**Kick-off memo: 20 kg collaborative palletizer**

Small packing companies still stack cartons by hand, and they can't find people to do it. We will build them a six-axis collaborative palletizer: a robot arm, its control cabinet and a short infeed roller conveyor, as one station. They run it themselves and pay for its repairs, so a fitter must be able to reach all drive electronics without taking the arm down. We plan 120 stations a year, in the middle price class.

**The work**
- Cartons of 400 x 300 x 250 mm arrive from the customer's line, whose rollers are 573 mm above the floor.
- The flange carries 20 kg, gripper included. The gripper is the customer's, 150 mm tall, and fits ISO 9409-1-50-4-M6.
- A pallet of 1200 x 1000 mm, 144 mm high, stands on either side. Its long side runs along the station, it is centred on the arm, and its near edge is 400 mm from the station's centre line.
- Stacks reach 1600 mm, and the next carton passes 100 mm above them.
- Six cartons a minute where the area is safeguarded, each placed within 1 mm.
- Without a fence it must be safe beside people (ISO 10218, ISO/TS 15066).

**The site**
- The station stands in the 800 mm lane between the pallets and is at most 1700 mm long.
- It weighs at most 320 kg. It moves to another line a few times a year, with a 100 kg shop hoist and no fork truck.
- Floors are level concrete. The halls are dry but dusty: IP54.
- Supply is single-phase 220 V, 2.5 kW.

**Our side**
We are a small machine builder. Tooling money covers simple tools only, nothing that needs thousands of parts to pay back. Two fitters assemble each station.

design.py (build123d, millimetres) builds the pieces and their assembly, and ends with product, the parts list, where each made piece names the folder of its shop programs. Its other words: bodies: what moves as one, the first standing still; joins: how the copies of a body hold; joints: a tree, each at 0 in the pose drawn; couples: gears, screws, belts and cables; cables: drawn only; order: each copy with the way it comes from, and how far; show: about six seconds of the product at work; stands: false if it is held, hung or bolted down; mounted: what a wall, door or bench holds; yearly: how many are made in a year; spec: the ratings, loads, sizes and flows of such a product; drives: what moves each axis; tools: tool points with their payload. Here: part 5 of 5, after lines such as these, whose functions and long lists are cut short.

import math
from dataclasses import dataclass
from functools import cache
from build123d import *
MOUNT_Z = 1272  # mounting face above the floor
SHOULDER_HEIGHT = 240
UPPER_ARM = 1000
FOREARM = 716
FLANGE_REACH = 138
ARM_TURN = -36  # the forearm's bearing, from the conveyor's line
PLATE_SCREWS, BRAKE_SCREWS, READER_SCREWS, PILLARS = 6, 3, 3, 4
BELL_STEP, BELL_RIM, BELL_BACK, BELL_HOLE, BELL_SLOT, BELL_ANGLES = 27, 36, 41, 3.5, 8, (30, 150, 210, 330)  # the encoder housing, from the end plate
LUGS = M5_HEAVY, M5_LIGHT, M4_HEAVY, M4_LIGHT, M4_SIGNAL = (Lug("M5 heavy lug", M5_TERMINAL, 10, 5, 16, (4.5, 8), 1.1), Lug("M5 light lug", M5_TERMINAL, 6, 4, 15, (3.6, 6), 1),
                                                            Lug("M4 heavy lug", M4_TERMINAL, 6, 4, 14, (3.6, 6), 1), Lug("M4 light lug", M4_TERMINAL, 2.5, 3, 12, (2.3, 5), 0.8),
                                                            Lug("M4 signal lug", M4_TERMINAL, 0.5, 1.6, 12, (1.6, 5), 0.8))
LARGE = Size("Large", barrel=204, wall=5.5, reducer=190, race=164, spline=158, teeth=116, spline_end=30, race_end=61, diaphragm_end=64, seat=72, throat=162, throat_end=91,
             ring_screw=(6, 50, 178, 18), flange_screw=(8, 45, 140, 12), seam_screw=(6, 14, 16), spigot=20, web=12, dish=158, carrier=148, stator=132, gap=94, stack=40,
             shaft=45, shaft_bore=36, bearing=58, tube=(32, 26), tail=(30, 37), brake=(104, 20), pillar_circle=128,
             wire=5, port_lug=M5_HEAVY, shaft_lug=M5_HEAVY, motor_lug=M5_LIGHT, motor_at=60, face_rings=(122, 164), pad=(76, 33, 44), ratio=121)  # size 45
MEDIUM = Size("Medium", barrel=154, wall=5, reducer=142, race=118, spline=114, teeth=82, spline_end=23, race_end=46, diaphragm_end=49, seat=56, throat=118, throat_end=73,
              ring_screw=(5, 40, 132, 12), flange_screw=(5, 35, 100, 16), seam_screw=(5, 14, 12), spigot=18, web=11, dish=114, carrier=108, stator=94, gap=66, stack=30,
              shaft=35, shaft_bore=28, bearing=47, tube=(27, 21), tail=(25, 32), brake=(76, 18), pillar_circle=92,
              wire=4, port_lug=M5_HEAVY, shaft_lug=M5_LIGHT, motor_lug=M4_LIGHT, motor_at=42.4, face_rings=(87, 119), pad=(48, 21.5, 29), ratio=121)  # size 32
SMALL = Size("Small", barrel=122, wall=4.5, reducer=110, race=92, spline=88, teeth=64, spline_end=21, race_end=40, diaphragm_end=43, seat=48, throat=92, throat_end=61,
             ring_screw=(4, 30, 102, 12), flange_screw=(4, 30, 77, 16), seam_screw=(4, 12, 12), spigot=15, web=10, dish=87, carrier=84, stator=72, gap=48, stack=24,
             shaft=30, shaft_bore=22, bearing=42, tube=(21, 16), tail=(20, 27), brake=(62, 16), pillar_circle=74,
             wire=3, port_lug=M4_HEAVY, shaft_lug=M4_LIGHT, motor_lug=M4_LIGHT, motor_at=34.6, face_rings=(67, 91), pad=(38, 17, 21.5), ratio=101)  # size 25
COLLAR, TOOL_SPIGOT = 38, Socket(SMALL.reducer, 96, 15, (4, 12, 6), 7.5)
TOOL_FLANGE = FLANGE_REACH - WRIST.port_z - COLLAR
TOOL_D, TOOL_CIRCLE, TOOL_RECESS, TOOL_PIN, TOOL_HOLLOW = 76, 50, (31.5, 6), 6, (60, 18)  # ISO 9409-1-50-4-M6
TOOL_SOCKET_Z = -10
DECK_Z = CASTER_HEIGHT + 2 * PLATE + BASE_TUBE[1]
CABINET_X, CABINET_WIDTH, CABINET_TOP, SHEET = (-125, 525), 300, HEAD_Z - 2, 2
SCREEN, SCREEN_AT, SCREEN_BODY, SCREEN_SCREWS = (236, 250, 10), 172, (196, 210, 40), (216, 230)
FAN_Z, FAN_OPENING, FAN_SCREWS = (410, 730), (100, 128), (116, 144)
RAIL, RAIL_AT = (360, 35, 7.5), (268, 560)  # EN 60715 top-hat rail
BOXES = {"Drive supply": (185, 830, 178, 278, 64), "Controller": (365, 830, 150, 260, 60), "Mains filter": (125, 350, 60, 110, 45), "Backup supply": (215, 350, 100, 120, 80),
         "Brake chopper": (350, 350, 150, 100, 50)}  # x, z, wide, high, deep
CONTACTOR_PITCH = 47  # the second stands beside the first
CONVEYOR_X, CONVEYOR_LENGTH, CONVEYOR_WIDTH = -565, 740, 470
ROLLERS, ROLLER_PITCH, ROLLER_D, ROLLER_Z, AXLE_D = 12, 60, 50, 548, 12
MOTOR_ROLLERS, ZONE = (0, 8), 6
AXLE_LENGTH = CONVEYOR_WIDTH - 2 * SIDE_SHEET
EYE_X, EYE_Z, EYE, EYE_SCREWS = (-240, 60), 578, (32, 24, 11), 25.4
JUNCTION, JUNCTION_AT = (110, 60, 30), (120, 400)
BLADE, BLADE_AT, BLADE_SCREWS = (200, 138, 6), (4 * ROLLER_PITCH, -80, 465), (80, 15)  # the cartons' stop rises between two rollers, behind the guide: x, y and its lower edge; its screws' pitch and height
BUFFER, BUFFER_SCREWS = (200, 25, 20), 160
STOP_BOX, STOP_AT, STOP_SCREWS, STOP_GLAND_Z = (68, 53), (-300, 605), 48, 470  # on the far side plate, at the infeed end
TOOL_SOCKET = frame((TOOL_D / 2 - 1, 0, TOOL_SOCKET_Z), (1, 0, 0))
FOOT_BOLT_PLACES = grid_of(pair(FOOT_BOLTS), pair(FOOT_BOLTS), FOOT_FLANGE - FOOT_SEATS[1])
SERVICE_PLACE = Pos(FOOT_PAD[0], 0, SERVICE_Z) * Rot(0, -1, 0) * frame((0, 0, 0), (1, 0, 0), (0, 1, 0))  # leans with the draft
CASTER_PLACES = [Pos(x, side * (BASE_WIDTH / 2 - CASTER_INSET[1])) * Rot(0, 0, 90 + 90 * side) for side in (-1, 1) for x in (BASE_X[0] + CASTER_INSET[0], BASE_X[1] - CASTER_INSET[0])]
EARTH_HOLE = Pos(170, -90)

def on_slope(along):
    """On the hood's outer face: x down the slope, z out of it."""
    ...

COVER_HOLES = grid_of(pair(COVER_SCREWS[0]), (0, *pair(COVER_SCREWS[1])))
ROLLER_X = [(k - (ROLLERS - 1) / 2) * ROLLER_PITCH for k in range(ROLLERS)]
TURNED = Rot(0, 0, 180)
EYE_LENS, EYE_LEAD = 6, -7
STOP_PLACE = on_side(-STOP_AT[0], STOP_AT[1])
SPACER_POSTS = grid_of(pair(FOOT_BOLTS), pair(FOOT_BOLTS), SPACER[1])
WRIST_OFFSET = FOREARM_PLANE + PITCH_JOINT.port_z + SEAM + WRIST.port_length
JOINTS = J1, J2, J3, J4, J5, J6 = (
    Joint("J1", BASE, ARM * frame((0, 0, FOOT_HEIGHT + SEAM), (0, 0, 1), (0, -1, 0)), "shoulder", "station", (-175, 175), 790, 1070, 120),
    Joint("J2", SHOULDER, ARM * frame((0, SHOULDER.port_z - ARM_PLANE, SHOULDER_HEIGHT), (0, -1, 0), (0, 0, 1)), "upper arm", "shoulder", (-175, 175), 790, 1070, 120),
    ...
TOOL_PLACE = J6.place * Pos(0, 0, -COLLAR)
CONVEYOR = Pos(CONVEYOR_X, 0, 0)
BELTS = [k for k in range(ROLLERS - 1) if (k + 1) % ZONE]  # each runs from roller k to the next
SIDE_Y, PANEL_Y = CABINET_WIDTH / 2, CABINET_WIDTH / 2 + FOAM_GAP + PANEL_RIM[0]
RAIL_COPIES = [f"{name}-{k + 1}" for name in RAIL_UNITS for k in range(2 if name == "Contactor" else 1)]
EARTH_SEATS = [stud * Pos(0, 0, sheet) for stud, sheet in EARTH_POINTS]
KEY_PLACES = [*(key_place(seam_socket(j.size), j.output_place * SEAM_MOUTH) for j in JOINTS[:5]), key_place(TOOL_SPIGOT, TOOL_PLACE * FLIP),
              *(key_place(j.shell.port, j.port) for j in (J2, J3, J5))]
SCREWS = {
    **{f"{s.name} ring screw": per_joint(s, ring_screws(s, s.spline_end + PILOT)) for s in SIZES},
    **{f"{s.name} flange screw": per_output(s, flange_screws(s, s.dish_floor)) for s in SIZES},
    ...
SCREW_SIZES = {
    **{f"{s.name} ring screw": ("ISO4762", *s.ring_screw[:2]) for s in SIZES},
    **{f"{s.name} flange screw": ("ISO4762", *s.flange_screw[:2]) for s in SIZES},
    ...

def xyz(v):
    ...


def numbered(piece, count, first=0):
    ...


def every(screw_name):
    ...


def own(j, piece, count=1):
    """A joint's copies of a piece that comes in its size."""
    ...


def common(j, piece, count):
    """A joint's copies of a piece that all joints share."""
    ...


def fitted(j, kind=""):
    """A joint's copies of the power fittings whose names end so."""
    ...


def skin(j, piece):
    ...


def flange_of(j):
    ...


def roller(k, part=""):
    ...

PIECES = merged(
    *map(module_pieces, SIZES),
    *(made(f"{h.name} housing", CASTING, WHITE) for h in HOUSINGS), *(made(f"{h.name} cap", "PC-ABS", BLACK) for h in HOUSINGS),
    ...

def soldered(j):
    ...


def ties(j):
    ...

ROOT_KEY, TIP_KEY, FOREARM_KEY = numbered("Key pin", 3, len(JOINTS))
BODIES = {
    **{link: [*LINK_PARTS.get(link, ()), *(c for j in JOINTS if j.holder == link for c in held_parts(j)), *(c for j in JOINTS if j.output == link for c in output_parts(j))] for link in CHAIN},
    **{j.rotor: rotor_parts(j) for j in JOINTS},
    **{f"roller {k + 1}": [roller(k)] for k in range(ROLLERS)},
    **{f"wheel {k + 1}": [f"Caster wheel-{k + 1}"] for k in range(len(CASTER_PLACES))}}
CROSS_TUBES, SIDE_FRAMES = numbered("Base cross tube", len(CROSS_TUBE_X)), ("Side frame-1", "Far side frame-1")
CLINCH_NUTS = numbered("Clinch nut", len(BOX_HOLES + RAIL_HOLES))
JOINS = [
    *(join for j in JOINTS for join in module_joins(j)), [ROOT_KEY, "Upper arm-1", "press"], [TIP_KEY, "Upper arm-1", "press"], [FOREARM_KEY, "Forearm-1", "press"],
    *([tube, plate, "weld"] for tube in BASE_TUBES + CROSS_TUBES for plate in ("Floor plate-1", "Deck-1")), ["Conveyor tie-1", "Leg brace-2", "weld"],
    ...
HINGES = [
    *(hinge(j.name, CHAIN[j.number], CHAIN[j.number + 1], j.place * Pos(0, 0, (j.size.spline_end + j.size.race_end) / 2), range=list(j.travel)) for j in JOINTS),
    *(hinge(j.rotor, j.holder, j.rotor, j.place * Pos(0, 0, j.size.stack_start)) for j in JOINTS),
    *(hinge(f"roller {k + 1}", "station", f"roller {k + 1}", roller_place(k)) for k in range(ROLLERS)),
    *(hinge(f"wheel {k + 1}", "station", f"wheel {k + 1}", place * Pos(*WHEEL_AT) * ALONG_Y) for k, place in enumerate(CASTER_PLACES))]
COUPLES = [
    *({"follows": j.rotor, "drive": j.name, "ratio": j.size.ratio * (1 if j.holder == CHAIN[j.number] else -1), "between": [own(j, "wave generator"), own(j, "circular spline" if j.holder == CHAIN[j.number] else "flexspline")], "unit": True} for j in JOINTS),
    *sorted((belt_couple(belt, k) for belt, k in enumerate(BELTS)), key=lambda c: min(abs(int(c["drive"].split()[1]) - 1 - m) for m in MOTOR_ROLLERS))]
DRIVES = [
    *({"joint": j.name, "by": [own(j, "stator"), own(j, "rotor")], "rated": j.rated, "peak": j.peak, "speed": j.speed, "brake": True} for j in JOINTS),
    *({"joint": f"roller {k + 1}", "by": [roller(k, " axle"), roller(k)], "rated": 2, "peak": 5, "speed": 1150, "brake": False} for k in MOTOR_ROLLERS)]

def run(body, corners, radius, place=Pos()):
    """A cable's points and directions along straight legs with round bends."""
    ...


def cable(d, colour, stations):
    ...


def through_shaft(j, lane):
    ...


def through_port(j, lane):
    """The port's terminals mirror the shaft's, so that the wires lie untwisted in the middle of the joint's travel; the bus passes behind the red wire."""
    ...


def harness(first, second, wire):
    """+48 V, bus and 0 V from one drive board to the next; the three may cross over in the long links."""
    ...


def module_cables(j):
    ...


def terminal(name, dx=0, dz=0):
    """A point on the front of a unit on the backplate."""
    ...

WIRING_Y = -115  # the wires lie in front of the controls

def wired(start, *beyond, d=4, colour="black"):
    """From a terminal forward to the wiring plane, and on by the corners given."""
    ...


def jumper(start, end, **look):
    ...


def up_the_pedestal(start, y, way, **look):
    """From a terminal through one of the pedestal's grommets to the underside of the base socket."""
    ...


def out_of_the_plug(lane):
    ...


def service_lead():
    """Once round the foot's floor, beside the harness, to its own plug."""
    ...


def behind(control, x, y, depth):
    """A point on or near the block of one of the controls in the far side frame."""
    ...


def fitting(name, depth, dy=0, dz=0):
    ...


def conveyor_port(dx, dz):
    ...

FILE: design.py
def cabinet_cables():
    inlet, second = fitting("Mains inlet", 26), CONTACTOR_PITCH
    gland, signal_gland, stop_gland = (fitting(f"{name} gland", 0) for name in ("Conveyor", "Signal", "Stop"))
    stop = (CONVEYOR * TURNED * STOP_PLACE * Pos(0, -STOP_BOX[0] / 2 - 18, STOP_BOX[1] / 2 + 6)).position
    near, far, cover, shell = ([tuple((seat * Pos(0, 0, 1.8)).position + Vector(0, 0, above)) for above in (50, 5)] for seat in EARTH_SEATS)
    screen, safeguard = (on_slope(SCREEN_AT) * Pos(60, -60, -SCREEN_BODY[2])).position, fitting("Safeguard socket", 8)
    lug = (EARTH_HOLE.position.X + 6, EARTH_HOLE.position.Y, DECK_Z + 1.6)
    cables = [
        # 220 V: inlet, main switch, breaker, filter, logic supply, and through both contactors to the drive supply; live brown, neutral blue
        *(c for side, colour in ((-1, "brown"), (1, "blue")) for c in (
            cable(4, colour, run("station", [fitting("Mains inlet", 26, 7 * side), fitting("Mains inlet", 235, 7 * side), behind("Isolator", 10 * side, 70, 30), behind("Isolator", 10 * side, 23, 30)], 16)),
            wired(terminal("Breaker", 9 * side, 30), behind("Isolator", 10 * side - 8, 10, SIDE_Y - SHEET - WIRING_Y), behind("Isolator", 10 * side - 8, 10, 42), colour=colour),
            jumper(terminal("Breaker", 9 * side, -30), terminal("Mains filter", 12 * side, 40), colour=colour),
            jumper(terminal("Mains filter", 12 * side, -40), terminal("Contactor", 5 * side - 10, -30), colour=colour),
            jumper(terminal("Contactor", 5 * side - 10, 30), terminal("Contactor", second + 5 * side - 10, -30), colour=colour),
            jumper(terminal("Contactor", second + 5 * side - 10, 30), terminal("Drive supply", -60 + 10 * side, -120), colour=colour),
            jumper(terminal("Mains filter", 22 * side, -25), terminal("Logic supply", 12 * side, -48), colour=colour))),
        # protective earth
        wired(terminal("Earth terminal", 16, 18), (485, WIRING_Y, 600), (485, inlet[1], 600), (60, inlet[1], inlet[2] - 9), fitting("Mains inlet", 26, 0, -9), colour="green"),
        jumper(terminal("Earth terminal", 0, 18), terminal("Drive supply", -30, -120), colour="green"),
        jumper(terminal("Earth terminal", -16, 0), terminal("Logic supply", 0, -30), colour="green"),
        *(wired(terminal("Earth terminal", *way), *corners, d=3, colour="green") for way, corners in (
            ((0, 0), ((260, WIRING_Y, 260), (230, lug[1], lug[2]), lug)), ((0, -18), ((near[0][0], WIRING_Y, 380), *near)), ((16, -18), ((480, WIRING_Y, 300), (480, 100, 300), (440, 125, 385), *far)),
            ((-16, 18), ((-85, WIRING_Y, 985), *cover)), ((-16, -18), ((-80, WIRING_Y, 420), *shell)))),
        # 48 V: supply, chopper, base socket
        *(c for side, colour in ((1, "red"), (-1, "black")) for c in (
            jumper(terminal("Drive supply", 45 + 15 * side, -120), terminal("Brake chopper", -30 + 15 * side, 30), d=6, colour=colour),
            up_the_pedestal(terminal("Brake chopper", 50 + 12 * side, 30), side * 1.5 * LARGE.wire, 0, d=LARGE.wire, colour=colour))),
        # 0 V: one link between both supplies, earthed at the logic supply
        jumper(terminal("Logic supply", 0, 48), terminal("Drive supply", 30, -108)),
        jumper(terminal("Logic supply", 0, 36), terminal("Earth terminal", 16, 0), colour="green"),
        # 24 V that goes with the mains, in two-core cables
        jumper(terminal("Logic supply", -15, 48), terminal("Fuse module", 0, -38), colour="blue"),
        jumper(terminal("Fuse module", -6, -20), terminal("Safety relay", -12, 38), colour="blue"),
        *(wired(terminal("Fuse module", 6, 10 * k - 20), (CABINET_X[1] - 40, WIRING_Y, z), (CABINET_X[1] - 40, -60, z), d=3, colour="blue") for k, z in enumerate(FAN_Z)),
        # 24 V that the battery holds up
        jumper(terminal("Logic supply", 15, 48), terminal("Backup supply", -25, 45), colour="blue"),
        jumper(terminal("Backup supply", 25, 45), terminal("Backup fuses", 0, -38), colour="blue"),
        jumper(terminal("Backup fuses", -3, 38), terminal("Controller", -50, -110), colour="blue"),
        up_the_pedestal(terminal("Backup fuses", 3, 28), -7.5, 1, d=4, colour="blue"),
        # the brakes: 24 V through one diode and both contactors, or from the battery through the release button and the other diode
        jumper(terminal("Fuse module", -6, 20), terminal("Brake terminal", 0, -38), colour="orange"),
        jumper(terminal("Brake terminal", 0, -25), terminal("Contactor", 8, -30), colour="orange"),
        *(wired(start, (430, WIRING_Y, 1020), behind("Release", dx, 0, 120), behind("Release", dx, 0, 40), colour="orange") for dx, start in ((-6, terminal("Backup fuses", -3, 15)), (6, terminal("Brake terminal", 0, 38)))),
        jumper(terminal("Brake terminal", 0, 25), terminal("Contactor", second + 8, 20), colour="orange"),
        up_the_pedestal(terminal("Contactor", second + 8, 30), -2.5, 1, d=4, colour="orange"),
        *(jumper(terminal("Contactor", pole, 30), terminal("Contactor", second + pole, -30), colour="orange") for pole in (8, 17)),
        # the motor rollers: 24 V through both contactors
        jumper(terminal("Fuse module", 6, 20), terminal("Contactor", 17, -30), colour="orange"),
        wired(terminal("Contactor", second + 17, 30), (485, WIRING_Y, 530), (485, gland[1], 530), (420, *gland[1:]), (CABINET_X[0] - 120, *gland[1:]), (conveyor_port(40, 0)[0], gland[1], JUNCTION_AT[1]), conveyor_port(40, 0), d=7, colour="orange"),
        # the stop circuit: each contactor's coil and mirror contact, the controller, the two stop buttons, the reset button, the safeguard socket, and torque off up the arm
        *(jumper(terminal("Safety relay", 0, -38 + 10 * k), terminal("Contactor", k * second, 10), colour="yellow") for k in (0, 1)),
        jumper(terminal("Safety relay", 0, 15), terminal("Controller", -25, -110), colour="yellow"),
        wired(terminal("Safety relay", 0, 0), (390, WIRING_Y, 1030), behind("Stop", 0, 6, 120), behind("Stop", 0, 6, 40), colour="yellow"),
        wired(terminal("Safety relay", 0, -10), (485, WIRING_Y, 570), (485, stop_gland[1], 570), (380, *stop_gland[1:]), (CABINET_X[0] - 110, *stop_gland[1:]), (stop.X, stop_gland[1], STOP_GLAND_Z), (stop.X, stop.Y, STOP_GLAND_Z), tuple(stop),
              d=6, colour="yellow"),
        wired(terminal("Safety relay", 12, 0), (470, WIRING_Y, 1000), behind("Reset", 0, 6, 120), behind("Reset", 0, 6, 40), colour="yellow"),
        wired(terminal("Safety relay", 12, -20), (500, WIRING_Y, 510), (500, 124, 510), (420, 124, safeguard[2]), (-25, 124, safeguard[2]), (-75, *safeguard[1:]), safeguard, d=6, colour="yellow"),
        up_the_pedestal(terminal("Safety relay", 0, 26), 2.5, 1, d=4, colour="yellow"),
        # signals
        up_the_pedestal(terminal("Controller", 0, 90), 0, 0, d=4, colour="purple"), up_the_pedestal(terminal("Controller", -60, 80), 7.5, 1, d=4, colour="grey"),
        service_lead(),
        wired(terminal("Controller", -40, 110), (screen.X - 30, WIRING_Y, 1010), (screen.X - 25, screen.Y, screen.Z - 47), tuple(screen), d=5, colour="grey"),
        wired(terminal("Controller", 50, -110), (485, WIRING_Y, 490), (485, signal_gland[1], 490), (420, *signal_gland[1:]), (CABINET_X[0] - 120, *signal_gland[1:]), (conveyor_port(25, 0)[0], signal_gland[1], JUNCTION_AT[1]), conveyor_port(25, 0),
              d=6, colour="grey")]
    for k, roller_k in enumerate(MOTOR_ROLLERS):
        x, y, port = CONVEYOR_X + ROLLER_X[roller_k], AXLE_LENGTH / 2 - 5, conveyor_port(-40 + 50 * k, 15)
        cables.append(cable(4, "black", run("station", [(x, y, ROLLER_Z - AXLE_D / 2), (x, y, 505), (port[0], 150, 470), (port[0], 150, port[2]), port], 16)))
    for k, eye_x in enumerate(EYE_X):
        x, z, port = CONVEYOR_X + eye_x, EYE_Z + EYE_LEAD, conveyor_port(-40 + 50 * k, -15)
        cables.append(cable(3, "black", run("station", [(x, -AXLE_LENGTH / 2, z), (x, -218, z), (x, -218, port[2]), (port[0], 120, port[2]), port], 12)))
    return cables


def tool_lead(lane):
    """From the last board to the tool socket: bus and 24 V in the middle, 0 V beside them. They get their plug and lug once the socket is screwed in."""
    row, pole = lane * 1.5 * SMALL.wire, lane * (SMALL.wire + M4_SIGNAL.wire) / 2
    return through_shaft(J6, lane) + run("flange", [(0, row, COLLAR - 6), (0, pole, TOOL_SOCKET_Z), (TOOL_D / 2 - 9, pole, TOOL_SOCKET_Z)], 14, TOOL_PLACE)


# Rails
#   220 V 20 A: mains inlet, main switch, breaker and filter to the logic supply, and through two contactors in series to the drive supply, whose soft start charges the boards;
#     earth to the rail and from there to both supplies, deck, shell, both panels and the cover.
#   48 V 62 A: drive supply, brake chopper and base connector, then from board to board on screw terminals of 85 A (50 A on the small boards): 10 mm2 as far as J3,
#     6 mm2 behind the 40 A fuses of J3 and J4, 2.5 mm2 behind the 15 A fuse of J5. The chopper takes braking energy, and the controller plans each move within the mains' 2.5 kW.
#   24 V 20 A, which goes with the mains: logic supply and fuse module to the fans and the safety relay, and by the relay's outputs to both contactors' coils and both torque-off lines.
#     5 A for the six brakes, through a diode and a pole of each contactor, on a core of its own that nowhere meets the 48 V, so that neither the boards' charge nor a sinking arm keeps a brake open.
#     6 A through a pole of each contactor to the conveyor's zone module, which runs both motor rollers, and slows a carton from the second eye to the stop.
#   24 V 8 A, held up by the battery: backup supply and backup fuses to controller, screen, the zone module's logic, the release button, and up the arm (4 A) to the boards' logic and the tool socket.
#   0 V is common to the 48 V and both 24 V rails, and earthed at one point (PELV): the arm's logic, brakes, torque-off lines and tool return through the black 48 V wire and a 2.5 mm2 link between both supplies.
# Each joint's drive board feeds its motor (three phase wires: 45, 23 and 9 A, at the peak 58, 38 and 18 A, on terminals of 85, 50 and 50 A), holds its brake open (blue lead, 24 V),
# and reads the winding's thermistor (white lead) and both encoders (grey lead, 5 V).
# The purple six-core cable carries CANopen, the logic's 24 V, the brakes' rail and the two torque-off lines to all six boards; a three-core lead takes CANopen and 24 V on to the tool socket,
# and a black 0.5 mm2 wire its 0 V, from the last board's onward terminal.
# The service socket gives a service computer CANopen and 24 V, and lies in no stop circuit; the station is worked from its screen.
# Each cable is drawn as one line, whatever its cores, and the earth straps without the slack that lets a panel be set aside
# Safety
#   Either stop button, or an outside one on the safeguard socket, opens both channels of the safety relay, which has the controller stop the arm and then drops both torque-off lines and both contactors:
#     drives, brakes and rollers lose their supply, while encoders and gripper keep theirs. Loss of the mains, or the main switch, drops the same at once, as the battery feeds none of them.
#     Nothing closes again until the reset button is pressed and let go; the mirror contacts bar that if a contactor has welded.
#   The safeguard socket has three two-channel inputs (outside stop, protective stop, full speed) and 24 V for a scanner, curtain or gate. A protective stop halts the arm and takes its torque off.
#     The bridging plug closes the first two only, so without a safeguard the arm works at 250 mm/s and with limited torques.
#   On each board one torque-off line switches the gate drivers' supply and the other gates their signals. A second controller checks position, speed and current beside the first,
#     reports to the safety relay, and can itself block the bridge and set the brake.
#   While the release button is held, the battery's 24 V reaches the brakes' rail, and the one brake that is chosen on the screen opens, mains or no mains.
CABLES = [
    *harness(out_of_the_plug, lambda k: through_shaft(J1, k), LARGE.wire),
    *harness(lambda k: through_port(J1, k), lambda k: through_shaft(J2, k), LARGE.wire),
    *harness(lambda k: through_port(J2, k), lambda k: through_port(J3, k), LARGE.wire),
    *harness(lambda k: through_shaft(J3, k), lambda k: through_port(J4, k), MEDIUM.wire),
    *harness(lambda k: through_shaft(J4, k), lambda k: through_port(J5, k), MEDIUM.wire),
    *harness(lambda k: through_shaft(J5, k), lambda k: through_port(J6, k), SMALL.wire),
    cable(SMALL.wire, "purple", tool_lead(0)), cable(M4_SIGNAL.wire, "black", tool_lead(-1)),
    *(c for j in JOINTS for c in module_cables(j)), *cabinet_cables()]


# ---------------------------------------------------------------- order of assembly
X, Y, Z = Vector(1, 0, 0), Vector(0, 1, 0), Vector(0, 0, 1)


def step(copies, way=None, travel=0, **more):
    return {"put": [copies] if isinstance(copies, str) else list(copies), **({"from": xyz(way), "travel": travel} if way else {}), **more}


def group(name, *steps):
    return {"group": name, "steps": list(steps)}


def drive_in(copies, sunk=0):
    """Screws, each along its own axis; those that lie parallel go in one step."""
    ways = {}
    for name in copies:
        kind, _, number = name.rpartition("-")
        ways.setdefault((tuple(xyz(SCREWS[kind][int(number) - 1].z_axis.direction)), SCREW_SIZES[kind][2] + 5 + sunk), []).append(name)
    return [step(names, Vector(way), travel) for (way, travel), names in ways.items()]


def pin_step(name, place):
    return step(name, place.z_axis.direction, 20)


def module_steps(j):
    """The joint is built on the bench: rotor, cartridge, output, encoder housing and board, then all into the housing."""
    u, n, far = j.axis, j.name, j.size.pillar_top + 30
    front, rear = zip(own(j, "rotor bearing inner ring", 2), own(j, "rotor bearing outer ring", 2))
    reducer = [own(j, p) for p in ("wave generator", "flexspline", "circular spline", "output bearing inner ring", "output bearing outer ring")]
    motor_set, output_set = common(j, "Ring set screw", 2)
    return [
        group(f"{n} shaft", step(own(j, "rotor shaft")), step(front, -u, 80), step(own(j, "rotor"), u, 100)),
        group(f"{n} cartridge", step(own(j, "motor carrier")), step(common(j, "Carrier pin", 1), -u, 25), step(common(j, "Plate pin", 1), u, 20), step(own(j, "motor seal"), u, 80), step(own(j, "wave spring"), u, 80),
              step(own(j, "stator"), u, 70), step(f"@{n} shaft", u, far), step(own(j, "end plate"), u, 60), *drive_in(common(j, "End plate screw", PLATE_SCREWS)), step(rear, u, 40),
              step([own(j, p) for p in ("brake", "brake disc", "brake hub")], u, 40), *drive_in(common(j, "Brake screw", BRAKE_SCREWS)),
              step(own(j, "motor encoder ring"), u, 20), *drive_in([motor_set], 10), step(own(j, "carrier ring"), -u, 25), step(reducer, -u, 80)),
        group(f"{n} output", step(flange_of(j)), step(own(j, "wear sleeve"), u, 20), step(own(j, "cable tube"), u, 30), step(own(j, "cable liner"), u, far), step(own(j, "nose seal"), u, far), step(own(j, "flange ring"), u, 10),
              *([step(own(j, "spigot ring"), -u, 10), pin_step(common(j, "Key pin", 1), KEY_PLACES[j.number])] if j is not J6 else [])),
        group(f"{n} bell", step(own(j, "encoder housing")), step([own(j, "tail bearing outer ring"), own(j, "tail bearing inner ring")], -u, 50), step(own(j, "encoder reader"), -u, 50),
              *drive_in(common(j, "Reader screw", READER_SCREWS), 40), step(common(j, "Board pillar", PILLARS), u, 15), step(own(j, "thermal pad"), u, 10)),
        group(f"{n} board", step(own(j, "drive board")), step(soldered(j), u, 15)),
        group(n, step(skin(j, "housing")), step(f"@{n} cartridge", -u, far), *drive_in(own(j, "ring screw", j.size.ring_screw[3])), step(own(j, "seam ring"), -u, 20),
              step(f"@{n} output", -u, far), *drive_in(own(j, "flange screw", j.size.flange_screw[3])), step(own(j, "output encoder ring"), u, 90), *drive_in([output_set]),
              step(f"@{n} bell", u, 110), *drive_in(common(j, "Encoder housing screw", len(BELL_ANGLES))), step(f"@{n} board", u, 90), step(common(j, "Cap pillar", PILLARS), u, 90))]


def seam_steps(j):
    return drive_in(own(j, "seam screw", j.size.seam_screw[2]))


def closing_steps(j):
    """Each harness is made and tested whole, and threaded as the joints go together: the bus plug first, then one lug after another."""
    return [step(fitted(j, "lug"), j.axis, 20), step(fitted(j, "screw"), j.axis, 20), step(ties(j), j.axis, 20), step(skin(j, "gasket"), j.axis, 110), step(skin(j, "cap"), j.axis, 120),
            step(common(j, "Cap washer", PILLARS), j.axis, 80), *drive_in(common(j, "Cap screw", PILLARS), j.shell.face - j.size.pillar_top)]


def port_way(j):
    return j.port.z_axis.direction


def earth_steps(k):
    inward = EARTH_SEATS[k - 1].z_axis.direction
    return [step(f"Earth stud-{k}", -inward, 15), step(f"Strap lug-{k}", inward, 15), step(f"Earth nut-{k}", inward, 15)]


def leg_frame(k):
    legs, inward = (2 * k - 1, 2 * k), X * (3 - 2 * k)
    return group(f"leg frame {k}", step(f"Leg brace-{k}"), *(step(f"Leg-{n}", Z, 260) for n in legs), step([f"Leg plate-{n}" for n in legs], Z, 20),
                 step([f"Leg gusset-{n}" for n in legs], inward, 50), step("Conveyor tie-1" if k == 2 else "Spacer shelf-1", Z, 20), step([f"Leg plug-{n}" for n in legs], -Z, 25))


SLOPE_NORMAL = on_slope(0).z_axis.direction
ORDER = [
    step("Deck-1"), step(CROSS_TUBES, -Z, 70), step("Base side tube-1", -Y, 60), step("Base side tube-2", Y, 60), step("Base end tube-1", -X, 60), step("Base end tube-2", X, 60),
    step("Floor plate-1", -Z, 30), step("Pedestal-1", Z, 30), step(numbered("Pedestal gusset", 2), Z, 30), step("Head plate-1", Z, 30),
    *(step([f"Caster fork-{k}", f"Caster wheel-{k}"], -Z, 30) for k in range(1, 5)), *drive_in(every("Caster screw")),
    *(s for k in range(1, 5) for s in (group(f"foot {k}", step(f"Levelling foot-{k}"), step(f"Lock nut-{k}", Z, 40)), step(f"@foot {k}", -Z, 70))),
    group("beam", step("Outrigger beam-1"), step("Beam plug-1", Y, 25), step("Beam plug-2", -Y, 25), step(numbered("Rivet nut", 2), Z, 25)), step("@beam", -X, 80), step(numbered("Star knob", 2), Z, 30),
    step(numbered("Grommet", 2), X, 20), step("Earth lug-1", Z, 10), *drive_in(every("Earth screw")),
    group("backplate", step("Backplate-1"), step(CLINCH_NUTS, Y, 10)), step("@backplate", X, 40), *drive_in(every("Backplate screw")),
    step([f"{name}-1" for name in BOXES], -Y, 80), step("DIN rail-1", -Y, 20), *drive_in(every("Control screw")), *(step(unit, X, RAIL[0] + 40) for unit in RAIL_COPIES),
    *(group(f"side {k}", step(side), step(numbered("Clinch standoff", 8, 8 * k - 8), Y * (3 - 2 * k), 20)) for k, side in enumerate(SIDE_FRAMES, 1)),
    group("back", step("Back sheet-1"), step(numbered("Cover standoff", len(COVER_HOLES)), X, 10), *earth_steps(4)),
    group("cabinet", step("Hood-1"), step("@back", -X, 40), step("@side 1", -Y, 30), step("@side 2", Y, 30), step("Vent membrane-1", -SLOPE_NORMAL, 10),
          step("Panel gasket-1", -Y, 20), step("Panel gasket-2", Y, 20), step("Cover gasket-1", -X, 10), step("Top gasket-1", Z, 10),
          step(["Screen-1", "Screen glass-1"], SLOPE_NORMAL, 60), *drive_in(every("Screen screw")), step(["Filter fan-1", "Exhaust fan-1"], -X, 70), *drive_in(every("Fan screw")),
          step(["Isolator knob-1", "Panel stop button-1", "Release button-1", "Reset button-1"], Y, 30),
          step(["Isolator-1", "Stop contacts-1", "Release contacts-1", "Reset contacts-1"], path=[[0, -16, 0], xyz(-100 * SLOPE_NORMAL), [0, 200, 0]]),
          step(["Mains inlet-1", *numbered("Cable gland", 3), "Safeguard socket-1", "Air regulator-1"], -X, 40), *drive_in(every("Regulator screw"))),
    step("@cabinet", Z, 1100), *(step(name, path=[[0, 0, 150], [50 if k < 2 else -80, 0, 0], [0, 200 * (1 if k % 2 else -1), 0]]) for k, name in enumerate(every("Cabinet screw"))),
    step(["Inlet nut-1", *numbered("Gland nut", 3), "Gland nut-5"], path=[[85, 0, 0], [0, 120, 0]]), step("Bridging plug-1", -X, 15),
    group("cover", step("Back cover-1"), *earth_steps(3)), step("@cover", -X, 30), *drive_in(every("Cover screw")),
    *(s for k, way in ((1, -Y), (2, Y)) for s in (group(f"panel {k}", step(f"Side panel-{k}"), step(f"Panel rim-{k}", -way, 20), *earth_steps(k)), step(f"@panel {k}", way, 30))), *drive_in(every("Panel screw")),
    group("mounting plate", step("Mounting plate-1"), step(numbered("Dowel", 2), Z, 25)), step("@mounting plate", Z, 30), *drive_in(every("Plate bolt")),

    step(numbered("Floor anchor", len(CASTER_PLACES)), Z, 130), step("Base socket-1", Z, 30), *drive_in(every("Base socket screw")), step("Base plug-1", Z, 20),
    group("foot", step("Arm foot-1"), step("Foot ring-1", -Z, 10), step("Service socket-1", SERVICE_PLACE.z_axis.direction, 25), *drive_in(every("Service socket screw")),
          step("Service plug-1", path=[xyz(-20 * SERVICE_PLACE.z_axis.direction), [0, 0, -70]])),
    step("@foot", Z, 50), step(numbered("Foot washer", len(FOOT_BOLT_PLACES)), Z, 10), *drive_in(every("Foot bolt")),
    *(s for j in JOINTS for s in module_steps(j)),
    step("@J1", J1.axis, 40), *seam_steps(J1), step("@J2", J2.axis, 40), *seam_steps(J2),
    group("upper tube", step("Upper arm-1"), step("Arm root ring-1", -port_way(J2), 10), step("Arm tip ring-1", port_way(J2), 10), pin_step(ROOT_KEY, KEY_PLACES[6]), pin_step(TIP_KEY, KEY_PLACES[7])),
    group("fore tube", step("Forearm-1"), step("Forearm ring-1", -J4.axis, 10), pin_step(FOREARM_KEY, KEY_PLACES[8])),
    step("@upper tube", port_way(J2), 40), *drive_in(every("Arm root screw")), step("@J3", -port_way(J3), 40), *drive_in(every("Arm tip screw")),
    step("@J4", -J3.axis, 40), *seam_steps(J3), step("@fore tube", -J4.axis, 40), *seam_steps(J4), step("@J5", -port_way(J5), 40), *drive_in(every("Forearm screw")),
    step("@J6", -J5.axis, 40), *seam_steps(J5),
    group("tool flange", step("Tool flange-1"), step("Tool flange ring-1", J6.axis, 10), pin_step(common(J6, "Key pin", 1), KEY_PLACES[J6.number]),
          step("Tool socket-1", (TOOL_PLACE * TOOL_SOCKET).z_axis.direction, 20)),
    step("@tool flange", -J6.axis, 30), *drive_in(every("Tool flange screw")),
    *(s for j in JOINTS for s in closing_steps(j)),
    group("spacer frame", step("Spacer plate-1"), step(numbered("Spacer post", len(SPACER_POSTS)), -Z, 20)),
    leg_frame(1), leg_frame(2), group("carton stop", step("Stop beam-1"), step("Stop blade-1", -X, 20), *drive_in(every("Blade screw"))),
    group("conveyor", step("Far side plate-1"), step("@leg frame 1", -Z, 30), step("@leg frame 2", -Z, 30), step("Near side plate-1", Z, 30), *drive_in(every("Leg screw")),
          step("@spacer frame", -Z, 30), *drive_in(every("Spacer screw")),
          step("Junction box-1", -Y, 40), *drive_in(every("Junction screw")), step(["Stop box-1", "Stop button-1"], Y, 20), *drive_in(every("Stop screw")), step("Cable gland-4", -Y, 20), step("Gland nut-4", Y, 15),
          step("@carton stop", Z, 190), *drive_in(every("Stop beam screw")), *(step([roller(k, " axle"), roller(k)], Z, 130) for k in range(ROLLERS)),
          step(numbered("Roller belt", len(BELTS)), in_place="threaded"),  # the belts are stretched over the rollers' ends while these are still loose
          *drive_in(every("Axle screw")), step("Carton buffer-1", Z, 80), *drive_in(every("Buffer screw")),
          step(numbered("Photo eye", 2), -Y, 20), *drive_in(every("Eye screw")), step("Side guide-1", -Y, 20), *drive_in(every("Guide screw"))),
    step("@conveyor", -X, 100), *drive_in(every("Tie screw"))]


# ---------------------------------------------------------------- show
def over(x, y, z, turn=0, tilt=0):
    """Joint angles that bring the flange, facing down, to that point; turn spins the carton and tilt rolls it."""
    out, rise = math.sqrt(x * x + y * y - WRIST_OFFSET ** 2), z + FLANGE_REACH - MOUNT_Z - SHOULDER_HEIGHT
    span = math.hypot(out, rise)
    lean = 90 - math.degrees(math.atan2(rise, out) + math.acos((UPPER_ARM ** 2 + span ** 2 - FOREARM ** 2) / (2 * UPPER_ARM * span)))
    fold = 90 - math.degrees(math.acos((UPPER_ARM ** 2 + FOREARM ** 2 - span ** 2) / (2 * UPPER_ARM * FOREARM)))
    swing = (math.degrees(math.atan2(y, x) - math.atan2(WRIST_OFFSET, out)) - ARM_TURN) % 360 - 180
    return {name: round(angle, 1) for name, angle in zip(("J1", "J2", "J3", "J4", "J5", "J6"), (swing, lean, fold, tilt, lean + fold, turn))}


CARTON_LENGTH = 400
PICK = (CONVEYOR_X + BLADE_AT[0] - BLADE[2] / 2 - BUFFER[2] - CARTON_LENGTH / 2, BLADE_AT[1])
SHOW = [
    {"move": {**over(*PICK, 1500), **{f"roller {k + 1}": 1440 for k in MOTOR_ROLLERS}}, "seconds": 1.4},
    {"move": over(*PICK, 1080), "seconds": 0.6}, {"move": over(*PICK, 1600), "seconds": 0.6},
    {"move": over(150, -1150, 1500, 90, 25), "seconds": 1.2}, {"move": over(350, -1100, 900, 175), "seconds": 0.9},
    {"move": over(350, -1100, 1500, 175), "seconds": 0.6}, {"move": {j.name: 0 for j in JOINTS}, "seconds": 1.5}]

product = {
    "name": "Six-axis collaborative palletizer, 20 kg, with cabinet and infeed conveyor",
    "yearly": 120,
    "pieces": PIECES, "bodies": BODIES, "joins": JOINS, "joints": HINGES, "couples": COUPLES, "drives": DRIVES,
    "tools": [{"on": "Tool flange-1", "at": xyz((TOOL_PLACE * Pos(0, 0, -TOOL_FLANGE)).position), "payload_kg": 20}],
    "cables": CABLES, "order": ORDER, "show": SHOW,
    # The cabinet's feet are anchored, as the load at full reach would tip it; the conveyor is tied to the deck. The cabinet is rolled into place without its arm, which is hoisted on after that
    "stands": False, "mounted": [*numbered("Levelling foot", 4), *numbered("Floor anchor", 4)],
    "spec": {"grams": 285000, "volts": 220, "watts": 2500, "ip": 54, "mates": [["Tool flange-1", "PCD 50"]],
             "loads": [{"on": "Tool flange-1", "newtons": 200, "way": [0, 0, -1]}, *({"joint": j.name, "newton_metres": j.peak} for j in JOINTS)]},
}
